We sell servers and workstations that have free PCIe slots but no bay for E1.S drives. We need an adapter card that runs one bare E1.S NVMe drive in such a slot.

1. Volume and cost: 10,000 a year, under 12 US dollars each without the drive.
2. Host edge: PCIe CEM x4, for x4, x8 and x16 slots. It is 34.3 mm wide and 1.57 ±0.13 thick, with a 1.9 key centred 12.15 from the end nearer the bracket. The card must not enter an old PCI slot.
3. Chassis: full-height CEM bracket, face 120.02 x 18.42, sheet 0.86. Its outer face lies 59.05 from the key's middle, its flange 104.86 above the finger edge. We may fit low-profile brackets later, so the board stays within 68.9 x 167.65.
4. Drive: 111.49 x 31.5, up to 8 thick, chips on both faces in any split, but none within 2.5 of the long edges or at the screw corners. Its 1.57 ±0.13 edge suits SFF-TA-1002 1C. Its M2 x 4 screws lie 12 and 106 from the connector edge, 8.95 to one side of the connector's centreline, and 8 and 105 from it, 17.55 to the other side.
5. One slot wide: with a drive fitted, nothing but the bracket stands over 14.47 above the component side or 2.67 behind the board.
6. Link and power: four lanes at 16 GT/s; 25 W at 12 V.
7. Cooling: the host moves 2 l/s past the card, which must reach both faces of the drive. Allow for two optional 12 V, 50 mm fans (holes on a 40 mm square); these may take the next slot.
8. Handling: 40 N push on the top edge; 3 N lift at the free end of an unscrewed drive; drive screws tightened to 0.2 Nm.
9. Mass: at most 50 g.
10. Service: power off, one chassis screw.
11. The bracket grounds the card to the chassis and does not rust indoors.

---

**What the slot and the drive demand**

- Current: 25 W / 12 V = 2.1 A.
- Air: 25 W / (1.2 kg/m³ x 1005 J/kgK x 0.002 m³/s) = 10 K rise, so the host's air can carry the heat if it reaches the drive.
- Space: the 2.67 mm behind the board is the tight limit. The drive may carry its chips on either face.
- Hands: a push on the top edge, a lift on a half-fitted drive, and the torque of its screws.

**Design decisions**

1. **The drive lies flat above a window in the board.**
   - With the drive in the board's own plane, in a cut-out, an even split of its thickness puts (8 - 1.57) / 2 = 3.2 mm out of the back. That breaks the 2.67 limit.
   - Over a solid board, the same drive on 3.2 mm supports would touch the board, and its lower face would get no air.
   - A steel tray of 135 x 35 x 0.8 would add 30 g to a card of about 37 g and break the 50 g limit.
   - The window is 112.5 x 28.2 and narrows to 21 at the socket's end, which leaves an ear of board under each of the two drive screws there.

2. **The socket sits at the bracket end and faces away from it.** The drive slides in from the open end. Turned round, it would need finger room between its free end and the bracket, and so a longer board. The socket's mouth is 22.2 from the board's end and its slot is 5 deep, so the drive ends at 22.2 - 5 + 111.49 = 128.7, inside a 141 board.

3. **The socket's slot sets the drive's height.** The slot is 1.8 high, with its middle 4.05 over the board. The thickest drive edge is 1.70, so the standoffs are 4.05 - 0.85 = 3.2 high. That edge then has 0.05 above and below. The thinnest, 1.44, sits 0.13 below the middle, where the upper contacts bend by only about 0.1; their force there is to be tested.

4. **The two standoffs by the socket are soldered, and the two far seats are shoes that slide in with the drive.** Screwed standoffs would need 20,000 more screws a year, driven by hand, which works against the cost aim.
   - Each is turned brass with a 2.7 spigot in a 2.85 plated hole.
   - Screw torque shears the solder by 200 Nmm / (π x 2.7 x 1.57 x 1.35) = 11 MPa, or 15 MPa with the hole three quarters full. Solder takes about 30 MPa.
   - The thread is blind, so solder cannot enter it and a vacuum nozzle can lift the part.
   - The drive slides in level over its last 5 mm. Fixed standoffs at the far end would strike underside chips that end up less than 5 mm short of them, and ears of board there would strike chips over 3.2 deep. So each far drive screw goes into a brass shoe, 10 x 4 x 3.2, before the drive slides in. The shoes slide on the board beside the window, and an M2.5 x 4 screw from behind then fixes each.
   - The window runs on 6 past the seated drive's end, so that deep chips there clear it on the way in.
   - The torque of a drive screw may turn its shoe until the other screw, 6 away, meets the edge of its hole. That edge takes 200 Nmm / 6 = 33 N, or 33 / (2.5 x 1.57) = 8.4 MPa.

5. **The socket is held by legs through the board.** The free end of the drive is 117.5 from the socket's rear heel and the two legs are 7.8 from it. A 3 N lift pulls each leg with 3 x 117.5 / 7.8 / 2 = 23 N. Over 2.6 x 1.57 = 4.1 mm² of joint that is 5.5 MPa. Surface tails alone would have to take this by peeling.

6. **The board's lower edge does three jobs.**
   - The x4 finger tab has a 20 degree bevel to enter the slot, and the key notch.
   - A bare tab, 7.8 wide, keeps the card out of a PCI slot.
   - The body's edge is at 55 from the top, but the lower bracket screw sits at 56.7, so a corner runs down to 60 to take it.

7. **The strip above the window takes the push.** It is 9.6 wide, less a 3.5 fan hole. Taken as a simple beam over the window's full length, 40 N x 112.5 / 4 = 1,125 Nmm. On 16.6 mm³ at the hole that gives 68 MPa, against about 300 MPa for the laminate.

8. **Fan holes straddle the drive.** Two squares of 40 mm stand 52 apart, so 50 mm fans clear each other by 2. Two pairs of 1 mm holes take fan headers, left empty.

9. **The circuit is passive.** A signal repeater would add cost and heat. The run to the socket is short, and I estimate a loss of about 2 dB at 8 GHz, still to be tested.
   - The board is a low-loss FR4-class laminate with four layers. The lane pairs run on the outer layers, each beside a ground plane; 12 V passes them on the two lower layers.
   - Every lane lands with its two wires exchanged, which PCIe receivers correct while they train, so no wires cross. This copper isn't in the model yet and has to be laid out before release.
   - Six socket contacts share the current each way: 2.1 / 6 = 0.35 A, against a rating of 1.1 A.

10. **The bracket carries its own threads.** It is one piece of 0.86 mild steel, nickel plated so that it conducts and resists rust. Paint would insulate it.
    - A lip along the solder-side edge carries two lugs, joggled by 0.41 to meet the board's back.
    - Bare sheet gives 0.86 / 0.45 = 1.9 turns of M2.5 thread. Collars formed 0.7 high raise this to 3.5 turns and save two nuts a card.
    - Two screws let a low-profile bracket replace it.

**How each piece is made at 10,000 a year**

- Board: etched, laminated, drilled, plated, routed and bevelled. The router asks for rounded inside corners, R1 in the window. All soldered parts sit on one side, for one soldering pass.
- Bracket: progressive die, then nickel plating. The volume pays for the die, which also forms the collars. It asks for one sheet thickness, reliefs at the lip's ends and a 3.5 pilot hole.
- Standoffs: 20,000 a year, turned from free-cutting bar in one chucking, tin plated over nickel, packed on tape.
- Shoes: 20,000 a year, sawn 3.2 thick from drawn brass bar with round edges, drilled, tapped and tin plated over nickel.
- Bought: the 56-contact socket, four M2.5 x 4 pan head screws, four M2 x 4 drive screws packed loose, and chip resistors and capacitors, which are not drawn.

**Order of assembly**

1. Print solder paste, including over the standoff holes and leg slots.
2. Place the chips, standoffs and socket from the component side.
3. Reflow once. Inspect the spigots and legs from the back, where they stand out by 0.23 and 0.53.
4. Lay the bracket's lugs on the back and drive two screws from the component side.
5. Test for shorts, then for link width and speed with a drive.
6. Screw the two shoes on from behind, where they stay until a drive is fitted.

**Check against the brief**

1. Cost: not costed. The passive circuit, single reflow, standard socket and formed threads serve it; the two shoes and their screws add to it. Quotes for 10,000 sets have to show whether it stays under 12 dollars.
2. Host edge: met, 34.3 x 1.57 with the key in place; the bare tab bars PCI slots.
3. Chassis: met, 120.02 x 18.42 in 0.86 sheet, key at 59.05. The board is 65.8 x 141, within 68.9 x 167.65.
4. Drive: met for its screws and chips. The four seats match its screws, and the two far ones travel in with the drive, so its chips cannot strike them. The drive's end starts the last 5 mm at 128.7 + 5 = 133.7, and the window ends at 134.7. The fit of its connector edge isn't shown: at 1.70 thick it has 0.05 each way, so the tolerances of slot, standoff and solder have to be added up.
5. Height: met in front, at most 3.2 + 8 = 11.2 of 14.47. Behind, not yet: the bracket's screw tips reach 2.56 of 2.67 on the thinnest board, which leaves 0.11 for a length tolerance of commonly ±0.24. The purchase order must cap these screws at 4.1, or a shorter screw must be chosen. The heads of the shoes' screws reach 1.7 and the drive's chips stay under 2.0.
6. Link: to be tested. Power: the contacts' rating is enough; their force on the thinnest drive edge and the warming of the copper are to be tested.
7. Cooling: the window and fan holes are there; drive temperature is to be tested. A 25 W drive uses nearly all the slot's 2.1 A, so the card's headers can feed fans only beside weaker drives. For a 25 W drive, a cable packed with the fans takes their 12 V from the host's supply. That needs a free connector there, and which kind the hosts have still has to be asked.
8. Handling: met by calculation for the board and its solder joints, at 68 MPa of about 300, and 5.5 and 15 MPa of about 30. Under the 3 N lift, the socket's slot walls and the grip of its legs in the housing are to be tested.
9. Mass: met, about 37 g of 50 (board 15, bracket 17, the rest 5).
10. Service: met, one chassis screw.
11. Grounding: met through the screws and plated holes. Rust: to be tested.

**Trade-offs and open points**

- On a loose card the bracket's long free end yields at about 200 MPa x 1.4 mm³ / 52.6 mm = 5 N. The card should be held by its board until the chassis holds both bracket ends. This stays open: a lip taller than the present 2.2 has to be worked out.
- There is no latch. The drive relies on its screws.
- Fitting a drive takes six screws. The two shoes come off the card, go on the drive and are then screwed to the board from behind.
- The bracket has no vents, so air must leave another way. Whether your hosts offer one is still to be asked; if not, the bracket's face needs vents.
- The 0.05 clearance on the thickest drive edge needs solder films of like thickness under socket and standoffs. The fit is to be tried with a 1.70 edge on the first soldered cards.

design.py (build123d, millimetres) builds the pieces and their assembly, and ends with product, the parts list, where each made piece names the folder of its shop programs. Its other words: bodies: what moves as one, the first standing still; joins: how the copies of a body hold; order: each copy with the way it comes from, and how far; stands: false if it is held, hung or bolted down; mounted: what a wall, door or bench holds; part_of: the larger machine; yearly: how many are made in a year; spec: the ratings, loads, sizes and flows of such a product; tools: tool points with their payload.

FILE: design.py
"""PCIe x4 adapter card for one bare E1.S drive."""
from math import isclose, radians, tan

from build123d import *


# Board: x from the card's top edge toward the fingers, y from the bracket's end, solder side at z = 0
BOARD_L, BOARD_W, CARD_H = 141, 55, 65.8
FOOT_X, FOOT_Y = 60, 12  # the corner that takes the lower bracket screw
BLOCK_X, BLOCK_Y = 58.8, (31, 38.8)  # tab that keeps the card out of a PCI slot
ROUTER_R = 1
# Finger tab to PCIe CEM, x4
BOARD_T, KEY_Y, KEY_W, KEY_DEPTH = 1.57, 54.8, 1.9, 8.4
TAB_Y = (KEY_Y - 12.15, KEY_Y + 22.15)
BEVEL, BEVEL_DEPTH = 20, 1.1
# Seat for a bare E1.S drive, which is 111.49 x 31.5 to SFF-TA-1006
DRIVE_X, SEAT_ROWS = 23.2, 26.5
DRIVE_T_MAX = 1.7  # its card is 1.57 +-0.13
SEAT_X = (DRIVE_X - SEAT_ROWS / 2, DRIVE_X + SEAT_ROWS / 2)
SEATS = [(SEAT_X[0], 29.2), (SEAT_X[1], 25.2)]
FAR_SEATS = [(SEAT_X[0], 123.2), (SEAT_X[1], 122.2)]  # on shoes, which the drive carries in
EAR_REACH = 3
SEAT_HOLE = 2.85  # plated, and close round the spigot so that solder fills it
WINDOW_X, WINDOW_Y, NECK_W = (9.6, 37.8), (22.2, 134.7), 21  # ends 6 past the drive, which slides in by 5
END_HOLE, END_HOLES = 3.1, [(x, 137.8) for x in SEAT_X]
FAN_PITCH, FAN_HOLE, FAN_X, FAN_Y = 40, 3.5, 23.4, (46.2, 98.2)  # two squares of spare holes
FAN_HOLES = [(FAN_X + i * FAN_PITCH / 2, y + j * FAN_PITCH / 2) for y in FAN_Y for i in (-1, 1) for j in (-1, 1)]
HEADER_HOLE, HEADERS = 1, {"J2": [(54.7, 50), (54.7, 47.5)], "J3": [(49.1, 3), (46.6, 3)]}  # left empty; 12 V and ground
SCREW_X, SCREW_Y, SCREW_HOLE = (16.5, 56.7), 3, 2.9  # the holes leave play for the bracket's bends
SCREWS = [(x, SCREW_Y) for x in SCREW_X]

# Socket to SFF-TA-1002, 1C, right angle: origin on the board under the middle of its mouth
SOCKET_AT = (18.9, WINDOW_Y[0])
SOCKET_W, SOCKET_D = 22.2, 8.4
SOCKET_H, SLOT_Z = 6.55, 4.05
SLOT_W, SLOT_H, SLOT_D, LEAD_IN = 18.9, 1.8, 5, 0.4
CONTACTS, PITCH, CONTACT_W, CONTACT_T, CONTACT_R = 28, 0.6, 0.3, 0.2, 0.3
CONTACT_X = [(n - (CONTACTS - 1) / 2) * PITCH for n in range(CONTACTS)]
TIP_Y, TOUCH_Y, ROOT_Y, BACK_Y = -2.1, -3, -7.4, -8
TIP_Z, TOUCH_Z, ROOT_Z, GROOVE_Z = 1.2, 0.55, 1.5, 1.8  # from the slot's middle; a drive spreads each row by 0.3
TAIL_L, REAR_TAIL_Y = 1.2, -11.6
FRONT_TAIL_Y, SOLDER_ROOM = -1.8, 0.8  # the lower row's tails lie in a recess under the mouth
GROOVE_W, VENT_Y, VENT_L = 0.36, -2.7, 1.7
WING_X, WING_W, WING_L = 10.3, 1, 2.6
CHEEK_X, CHEEK_W, CHEEK_L = 8.9, 0.8, 2.3
HOLD_X, HOLD_Y, HOLD_L, HOLD_T, HOLD_NICK = 10.35, -3.2, 3, 0.3, 0.6
LEG_W, LEG_L, LEG_PLAY = 1, 2.1, 0.3  # the leg stands out of the solder side, where its fillet is inspected
LEG_SLOT = (HOLD_T + LEG_PLAY, LEG_W + LEG_PLAY)  # plated
LEG_PASTE, PASTE_ROOM = (3, 4), 0.3  # solder paste printed round each leg, and the housing's gap to it
PEG_X, PEG_Y, PEG_D, PEG_L, PEG_HOLE = WING_X, -10.4, 0.9, 1.4, 1
LEGS = [(SOCKET_AT[0] + s * HOLD_X, SOCKET_AT[1] + HOLD_Y) for s in (-1, 1)]
PEGS = [(SOCKET_AT[0] + s * PEG_X, SOCKET_AT[1] + PEG_Y) for s in (-1, 1)]

# Standoff: holds the drive's card level with the slot. Its blind bore keeps solder out and lets a vacuum nozzle place it
STANDOFF_D, STANDOFF_FOOT_D, STANDOFF_CHAMFER, MOUTH_D = 3.5, 4, 0.15, 2.3  # a solder fillet widens the foot to its ring of 4.5
STANDOFF_H, STANDOFF_FOOT_H = SLOT_Z - DRIVE_T_MAX / 2, 0.5  # centres the thickest drive in the slot
STANDOFF_THREAD, STANDOFF_PITCH, THREAD_L = 2, 0.4, 3.2  # for the drive's four M2x4 screws, which are packed loose
CORE_D, CORE_L, DRILL_POINT = STANDOFF_THREAD - STANDOFF_PITCH, THREAD_L + 1.5 * STANDOFF_PITCH, 0.5
SPIGOT_D, SPIGOT_L = SEAT_HOLE - 0.15, 1.8  # it stands out of the solder side

# Shoe: a far seat, as high as a standoff. One end takes the drive's screw, the other a screw from behind the board
SHOE_W, SHOE_STEP = 4, 4.25  # the step from screw to screw, both along and across the board
SHOE_PITCH = SHOE_STEP * 2 ** 0.5
SHOE_SCREWS = [(x + side * SHOE_STEP, y + SHOE_STEP) for side, (x, y) in zip((-1, 1), FAR_SEATS)]

# Bracket: x from under the flange, y from the component-side edge, outer face at z = 0
# Face, flange and tongue mate with the chassis to PCIe CEM, full height; lip, lugs and shoulder are this card's own
SHEET, TIP_X, BRACKET_W = 0.86, 120.02, 18.42
FACE_TO_KEY, FLANGE_TO_EDGE, TAB_FACE = 59.05, 104.86, 17.15
FLANGE_L, FLANGE_Y, FLANGE_R = 11.43, (2.54, 21.59), 1.5
CLAMP_W, CLAMP_Z = 4.42, 5.08  # slot for the chassis screw
NOTCH_Y, NOTCH_DEPTH = (10.92, 13.97), 3.81
TONGUE_X, TONGUE_INSET, TIP_L, TIP_ANGLE, TIP_R = 112.75, 4.11, 5.07, 5, 1.91
SHOULDER_X, HEEL_X = 6.8, 2.92  # where the two edges leave the flange's width, at 45 degrees
BEND_R, CORNER_R = 0.45, 0.5
BRACKET_X = CARD_H - FLANGE_TO_EDGE  # the flange's underside, on the board's x
BOARD_Z = FACE_TO_KEY - KEY_Y  # the board's end, on the bracket's z
LUG_X, LUG_Z, LUG_W = [x - BRACKET_X for x in SCREW_X], BOARD_Z + SCREW_Y, 6
LIP_X, LIP_R, LIP_END_R = (8.4, LUG_X[1] + LUG_W / 2), 1.5, 0.8
LIP_H = 2.2  # the lowest lip that the die folds
JOGGLE_Z, JOGGLE_ANGLE, JOGGLE = 2.4, 16, BRACKET_W - SHEET - TAB_FACE  # depth
RELIEF_W, RELIEF_Y = 1.2, 16.2
PILOT_AT, PILOT_D = (106, BRACKET_W / 2), 3.5  # guides the strip in the die and hangs the piece in the bath
COLLAR_H = 0.7  # what the hole's metal gives with a forming tap; three and a half turns of thread

# Screw, pan head to the annex of JIS B 1111
SCREW_D, SCREW_PITCH, SCREW_L = 2.5, 0.45, 4
HEAD_D, HEAD_H, CROSS_L, CROSS_W, CROSS_DEPTH = 4.5, 1.7, 2.7, 0.65, 1.1  # the cross recess as two tapered slots


def bent_strip(points, radius, thickness):
    """Section of a strip: its middle line runs through the points, with this radius inside the bends."""
    with BuildSketch(mode=Mode.PRIVATE) as section:
        with BuildLine():
            FilletPolyline(*points, radius=radius + thickness / 2)
            offset(amount=thickness / 2, kind=Kind.INTERSECTION)
        make_face()
    return section.sketch


def board_outline():
    """The routed edge and the window, without holes."""
    (x0, x1), (y0, y1) = WINDOW_X, WINDOW_Y
    neck0, neck1 = DRIVE_X - NECK_W / 2, DRIVE_X + NECK_W / 2
    near0, near1 = (y + EAR_REACH for _, y in SEATS)
    gap = TAB_Y[0] - BLOCK_Y[1]
    with BuildSketch(mode=Mode.PRIVATE) as window:  # clears the chips under the drive, and leaves an ear for each standoff
        Polygon((neck0, y0), (neck1, y0), (neck1, near1), (x1, near1), (x1, y1), (x0, y1), (x0, near0), (neck0, near0),
                align=None)
        fillet(window.vertices(), ROUTER_R)
    with BuildSketch(mode=Mode.PRIVATE) as outline:
        Polygon((0, 0), (FOOT_X, 0), (FOOT_X, FOOT_Y), (BOARD_W, FOOT_Y), (BOARD_W, BLOCK_Y[0]), (BLOCK_X, BLOCK_Y[0]),
                (BLOCK_X, TAB_Y[0]), (CARD_H, TAB_Y[0]), (CARD_H, TAB_Y[1]), (BOARD_W, TAB_Y[1]), (BOARD_W, BOARD_L),
                (0, BOARD_L), align=None)
        fillet([v for v in outline.vertices() if isclose(v.X, BOARD_W) and v.Y < BOARD_L], ROUTER_R)
        with Locations((CARD_H, KEY_Y)):
            SlotOverall(2 * KEY_DEPTH, KEY_W, mode=Mode.SUBTRACT)
        with Locations((CARD_H, TAB_Y[0] - gap / 2)):
            SlotOverall(2 * (CARD_H - BOARD_W), gap, mode=Mode.SUBTRACT)
        add(window.sketch, mode=Mode.SUBTRACT)
    return outline.sketch


def make_board():
    with BuildPart() as board:
        add(board_outline())
        extrude(amount=BOARD_T)
        for places, d in ((SEATS, SEAT_HOLE), (END_HOLES, END_HOLE), (FAN_HOLES, FAN_HOLE), (SCREWS + SHOE_SCREWS, SCREW_HOLE),
                          (sum(HEADERS.values(), []), HEADER_HOLE), (PEGS, PEG_HOLE)):
            with Locations(*places):
                Hole(d / 2)
        with BuildSketch(), Locations(*LEGS):
            SlotOverall(LEG_SLOT[1], LEG_SLOT[0], rotation=90)
        extrude(amount=BOARD_T, mode=Mode.SUBTRACT)
        drop = BEVEL_DEPTH * tan(radians(BEVEL))
        with BuildSketch(Plane.XZ):
            Polygon((CARD_H - BEVEL_DEPTH, 0), (CARD_H, 0), (CARD_H, drop), align=None)
            Polygon((CARD_H - BEVEL_DEPTH, BOARD_T), (CARD_H, BOARD_T - drop), (CARD_H, BOARD_T), align=None)
        extrude(amount=-BOARD_L, mode=Mode.SUBTRACT)
    return board.part


def make_bracket():
    mid, y0, y1 = SHEET / 2, *FLANGE_Y
    lip_y, lug_y, lug_end = BRACKET_W - mid, TAB_FACE + mid, LUG_Z + LUG_W / 2
    with BuildPart() as lip:  # folded along the solder-side edge, with two joggled lugs
        with BuildSketch(Plane.YZ):
            add(bent_strip([(RELIEF_Y, mid), (lip_y, mid), (lip_y, JOGGLE_Z),
                            (lug_y, JOGGLE_Z + JOGGLE / tan(radians(JOGGLE_ANGLE))), (lug_y, lug_end)], BEND_R, SHEET))
        extrude(amount=TIP_X)
        with BuildSketch(Plane.XZ) as side:
            with Locations((LIP_X[0], 0)):
                Rectangle(LIP_X[1] - LIP_X[0], LIP_H, align=Align.MIN)
            with Locations(*[(x, 0) for x in LUG_X]):
                Rectangle(LUG_W, lug_end, align=(Align.CENTER, Align.MIN))
            corners = side.vertices().group_by(Axis.Y)
            fillet(corners[-1] + corners[1].sort_by(Axis.X)[1:4], LIP_R)
            fillet(side.vertices().group_by(Axis.X)[0].sort_by(Axis.Y)[-1], LIP_END_R)
        extrude(amount=-BRACKET_W, mode=Mode.INTERSECT)
        with BuildSketch(Plane.XZ.offset(-TAB_FACE)):  # extruded and tapped collars
            with Locations(*[(x, LUG_Z) for x in LUG_X]):
                Circle((SCREW_D + SHEET) / 2)
        extrude(amount=-SHEET - COLLAR_H)
        with Locations(*[Location((x, TAB_FACE, LUG_Z), (90, 0, 0)) for x in LUG_X]):
            Hole(SCREW_D / 2)
    with BuildPart() as bracket:
        with BuildSketch(Plane.XZ):  # flange, face and tip
            add(bent_strip([(-mid, -FLANGE_L), (-mid, mid), (TIP_X - TIP_L, mid),
                            (TIP_X, mid - TIP_L * tan(radians(TIP_ANGLE)))], FLANGE_R, SHEET))
        extrude(amount=-y1)
        with BuildSketch() as plan:
            Polygon((-SHEET, y0), (SHOULDER_X, y0), (SHOULDER_X + y0, 0), (TONGUE_X - TONGUE_INSET, 0), (TONGUE_X, TONGUE_INSET),
                    (TIP_X, TONGUE_INSET), (TIP_X, BRACKET_W - TONGUE_INSET), (TONGUE_X, BRACKET_W - TONGUE_INSET),
                    (TONGUE_X - TONGUE_INSET, BRACKET_W), (HEEL_X + y1 - BRACKET_W, BRACKET_W), (HEEL_X, y1), (-SHEET, y1), align=None)
            corners = plan.vertices().group_by(Axis.X)
            fillet(corners[-1], TIP_R)
            fillet([v for group in corners[1:-1] for v in group], CORNER_R)
            with Locations((LIP_X[0], RELIEF_Y)):
                Rectangle(LIP_X[1] - LIP_X[0], BRACKET_W, align=Align.MIN, mode=Mode.SUBTRACT)
            with Locations((LIP_X[0] - RELIEF_W / 2, BRACKET_W), (LIP_X[1] + RELIEF_W / 2, BRACKET_W)):
                SlotOverall(2 * (BRACKET_W - RELIEF_Y), RELIEF_W, rotation=90, mode=Mode.SUBTRACT)
            with Locations(PILOT_AT):
                Circle(PILOT_D / 2, mode=Mode.SUBTRACT)
        extrude(amount=FLANGE_L, both=True, mode=Mode.INTERSECT)
        fillet(bracket.edges().filter_by(Axis.X).group_by(Axis.Z)[0], TIP_R)
        with BuildSketch(Plane.YZ):  # the flange's slot and notch
            with Locations((y1, -CLAMP_Z)):
                SlotOverall(2 * (y1 - BRACKET_W) + CLAMP_W, CLAMP_W)
            with Locations((sum(NOTCH_Y) / 2, -FLANGE_L)):
                RectangleRounded(NOTCH_Y[1] - NOTCH_Y[0], 2 * NOTCH_DEPTH, CORNER_R)
        extrude(amount=-SHEET, mode=Mode.SUBTRACT)
        add(lip.part)
    return bracket.part


def make_standoff():
    with BuildPart() as standoff:
        Cylinder(STANDOFF_D / 2, STANDOFF_H, align=(Align.CENTER, Align.CENTER, Align.MIN))
        Cylinder(STANDOFF_FOOT_D / 2, STANDOFF_FOOT_H, align=(Align.CENTER, Align.CENTER, Align.MIN))
        Cylinder(SPIGOT_D / 2, SPIGOT_L, align=(Align.CENTER, Align.CENTER, Align.MAX))
        ends = standoff.edges().sort_by(Axis.Z)
        chamfer([ends[0], ends[-1]], STANDOFF_CHAMFER)
        with Locations((0, 0, STANDOFF_H)):
            CounterSinkHole(STANDOFF_THREAD / 2, MOUTH_D / 2, THREAD_L, counter_sink_angle=90)
            Hole(CORE_D / 2, CORE_L)
        with Locations((0, 0, STANDOFF_H - CORE_L)):
            Cone(0, CORE_D / 2, DRILL_POINT, align=(Align.CENTER, Align.CENTER, Align.MAX), mode=Mode.SUBTRACT)
    return standoff.part


def make_shoe():
    with BuildPart() as shoe:
        with BuildSketch():
            with Locations((SHOE_PITCH / 2, 0)):
                SlotOverall(SHOE_PITCH + SHOE_W, SHOE_W)
            Circle(STANDOFF_THREAD / 2, mode=Mode.SUBTRACT)
            with Locations((SHOE_PITCH, 0)):
                Circle(SCREW_D / 2, mode=Mode.SUBTRACT)
        extrude(amount=STANDOFF_H)
    return shoe.part


def contact_row(side, tail):
    """A row of cantilevers above (1) or below (-1) the slot, each with its way down to the board."""
    beam = [(y, SLOT_Z + side * z) for y, z in ((TIP_Y, TIP_Z), (TOUCH_Y, TOUCH_Z), (ROOT_Y, ROOT_Z))]
    section = bent_strip(beam + tail, CONTACT_R, CONTACT_T)
    with BuildPart() as row:
        with BuildSketch(*[Plane.YZ.offset(x - CONTACT_W / 2) for x in CONTACT_X]):
            add(section)
        extrude(amount=CONTACT_W)
    return row.part


def make_upper_contacts():
    z = CONTACT_T / 2
    return contact_row(1, [(-SOCKET_D - TAIL_L / 2, SLOT_Z + ROOT_Z), (REAR_TAIL_Y + TAIL_L / 2, z), (REAR_TAIL_Y - TAIL_L / 2, z)])


def make_lower_contacts():
    z = CONTACT_T / 2
    return contact_row(-1, [(BACK_Y, SLOT_Z - ROOT_Z), (BACK_Y, TAIL_L), (FRONT_TAIL_Y - TAIL_L, TAIL_L),
                            (FRONT_TAIL_Y - TAIL_L / 2, z), (FRONT_TAIL_Y + TAIL_L / 2, z)])


def make_hold_down():
    with BuildPart() as hold_down:
        with BuildSketch(Plane.YZ):
            Rectangle(HOLD_L, SOCKET_H, align=(Align.CENTER, Align.MIN))
            Rectangle(LEG_W, LEG_L, align=(Align.CENTER, Align.MAX))
            with Locations((0, SOCKET_H)):
                Rectangle(HOLD_NICK, 2 * HOLD_NICK, mode=Mode.SUBTRACT)
        extrude(amount=HOLD_T / 2, both=True)
    return hold_down.part


def make_socket_housing():
    behind = (Align.CENTER, Align.MAX, Align.MIN)
    rows = [make_upper_contacts(), make_lower_contacts()]
    with BuildPart() as housing:
        Box(SOCKET_W, SOCKET_D, SOCKET_H, align=behind)
        with Locations((0, 0, SLOT_Z - SLOT_H / 2)):
            Box(SLOT_W, SLOT_D, SLOT_H, align=behind, mode=Mode.SUBTRACT)
        chamfer(housing.faces().sort_by(Axis.Y)[-1].inner_wires()[0].edges(), LEAD_IN)
        Box(SLOT_W, TAIL_L - FRONT_TAIL_Y, SOLDER_ROOM, align=behind, mode=Mode.SUBTRACT)
        for x, w, length, h in ((WING_X, WING_W, WING_L, SOCKET_H), (CHEEK_X, CHEEK_W, CHEEK_L, SLOT_Z + ROOT_Z)):
            with Locations((-x, -SOCKET_D), (x, -SOCKET_D)):
                Box(w, length, h, align=behind)
        with Locations((-PEG_X, PEG_Y), (PEG_X, PEG_Y)):
            Cylinder(PEG_D / 2, PEG_L, align=(Align.CENTER, Align.CENTER, Align.MAX))
        with Locations((-HOLD_X, HOLD_Y), (HOLD_X, HOLD_Y)):
            Box(HOLD_T, HOLD_L, 2 * SOCKET_H, mode=Mode.SUBTRACT)
            Box(LEG_PASTE[0] + PASTE_ROOM, LEG_PASTE[1] + PASTE_ROOM, 2 * PASTE_ROOM, mode=Mode.SUBTRACT)
        with Locations(*[(x, 0) for x in CONTACT_X]):
            with Locations((0, VENT_Y, SOCKET_H)):  # windows over the contacts' tips
                Box(GROOVE_W, VENT_L, 2 * (SOCKET_H - SLOT_Z), mode=Mode.SUBTRACT)
            with Locations((0, VENT_Y + VENT_L / 2, SLOT_Z)):  # room for the beams to bend
                Box(GROOVE_W, VENT_Y + VENT_L / 2 - ROOT_Y, 2 * GROOVE_Z,
                    align=(Align.CENTER, Align.MAX, Align.CENTER), mode=Mode.SUBTRACT)
        add(rows, mode=Mode.SUBTRACT)
    return housing.part


def make_screw():
    with BuildPart() as screw:
        Cylinder(HEAD_D / 2, HEAD_H, align=(Align.CENTER, Align.CENTER, Align.MIN))
        fillet(screw.edges().sort_by(Axis.Z)[-1], HEAD_H / 2)
        Cylinder(SCREW_D / 2, SCREW_L, align=(Align.CENTER, Align.CENTER, Align.MAX))
        chamfer(screw.edges().sort_by(Axis.Z)[0], SCREW_PITCH / 2)
        for plane in (Plane.XZ, Plane.YZ):
            with BuildSketch(plane):
                Polygon((-CROSS_L / 2, HEAD_H), (-CROSS_W / 2, HEAD_H - CROSS_DEPTH), (CROSS_W / 2, HEAD_H - CROSS_DEPTH),
                        (CROSS_L / 2, HEAD_H), align=None)
            extrude(amount=CROSS_W / 2, both=True, mode=Mode.SUBTRACT)
    return screw.part


if __name__ == "__main__":
    card = Location((0, 0, FLANGE_L + BOARD_Z), (90, 0, 0))
    top = card * Pos(0, 0, BOARD_T)
    socket = top * Pos(*SOCKET_AT)
    standoff, shoe, screw, hold_down = make_standoff(), make_shoe(), make_screw(), make_hold_down()
    assembly = Compound(children=[
        card * make_board(),  # Board-1
        Location((BRACKET_X, -TAB_FACE, FLANGE_L)) * make_bracket(),  # Bracket-1
        *[top * Pos(*at) * standoff for at in SEATS],  # Standoff
        *[top * Pos(*at) * Rot(0, 0, turn) * shoe for at, turn in zip(FAR_SEATS, (135, 45))],  # Shoe
        socket * make_socket_housing(),  # Socket housing-1
        socket * make_upper_contacts(),  # Upper contacts-1
        socket * make_lower_contacts(),  # Lower contacts-1
        *[socket * Pos(x, HOLD_Y) * hold_down for x in (-HOLD_X, HOLD_X)],  # Hold-down
        *[top * Pos(*at) * Rot(0, 0, turn) * screw for at, turn in zip(SCREWS, (45, 0))],  # Screw
        *[card * Pos(*at) * Rot(180, 0, 0) * screw for at in SHOE_SCREWS],  # Screw
    ])

SOCKET = "card-edge socket SFF-TA-1002 1C, right angle, 56 contacts of 1.1 A"
standoffs = [f"Standoff-{n + 1}" for n in range(len(SEATS))]
socket_metal = ["Upper contacts-1", "Lower contacts-1", "Hold-down-1", "Hold-down-2"]

product = {
    "name": "PCIe x4 to E1.S SSD adapter card",
    "yearly": 10000,
    "pieces": {
        # Low-loss glass laminate under black solder mask, with gold on lands and fingers
        "Board": {"folder": "board", "material": "FR4", "finish": "black plastic"},
        "Bracket": {"folder": "bracket", "material": "steel DC01", "finish": "nickel"},
        "Standoff": {"folder": "standoff", "material": "brass C360", "finish": "tin"},
        "Shoe": {"folder": "shoe", "material": "brass C360", "finish": "tin"},
        # One bought unit: its contact carriers are drawn with the housing, each row of 28 strips is one piece,
        # and the strips are gold on nickel where the drive touches them
        "Socket housing": {"bought": SOCKET, "material": "LCP", "finish": "#35333f plastic", "grams": 1.5},
        "Upper contacts": {"bought": SOCKET, "material": "phosphor bronze", "finish": "tin"},
        "Lower contacts": {"bought": SOCKET, "material": "phosphor bronze", "finish": "tin"},
        "Hold-down": {"bought": SOCKET, "material": "brass C260", "finish": "tin"},
        "Screw": {"bought": "cross-recess pan head screw JIS B 1111 annex M2.5x4", "material": "steel", "finish": "nickel",
                  "threads": [{"male": True, "d": SCREW_D, "pitch": SCREW_PITCH, "from": [0, 0, 0], "to": [0, 0, -SCREW_L]}]},
    },
    "bodies": {"card": ["Board-1"]},
    "joins": [[copy, "Board-1", "solder"] for copy in standoffs + socket_metal],  # one reflow pass; legs and spigots are pin-in-paste
    "order": [
        {"put": ["Board-1"]},
        {"put": standoffs, "from": [0, -1, 0], "travel": 10},
        {"put": ["Socket housing-1"] + socket_metal, "from": [0, -1, 0], "travel": 10},
        {"put": ["Bracket-1"], "from": [0, 1, 0], "travel": 20},
        {"put": ["Screw-1", "Screw-2"], "from": [0, -1, 0], "travel": 10},
        {"put": ["Shoe-1", "Shoe-2"], "from": [0, -1, 0], "travel": 10},
        {"put": ["Screw-3", "Screw-4"], "from": [0, 1, 0], "travel": 10},
    ],
    "stands": False,
    "mounted": ["Bracket-1"],  # the chassis holds its flange and tip; the host's slot also grips the fingers
    "part_of": "server or workstation",
    "spec": {
        "mates": [["Board-1", "PCIe card"], ["Bracket-1", "PCIe bracket"]],
        "swap": {"pull": [-1, 0, 0], "grip": "Bracket-1", "tools": True},  # power off, one chassis screw
        "volts": 12, "watts": 25,  # passed on to the drive, which the host's air cools; the card loses under 0.2 W
        "amps": {"Upper contacts-1": 2.1, "Lower contacts-1": 2.1},  # shared by six contacts each way
        "size": [SHEET + TIP_X, FLANGE_Y[1], FLANGE_L + BOARD_Z + BOARD_L], "grams": 37,
    },
}
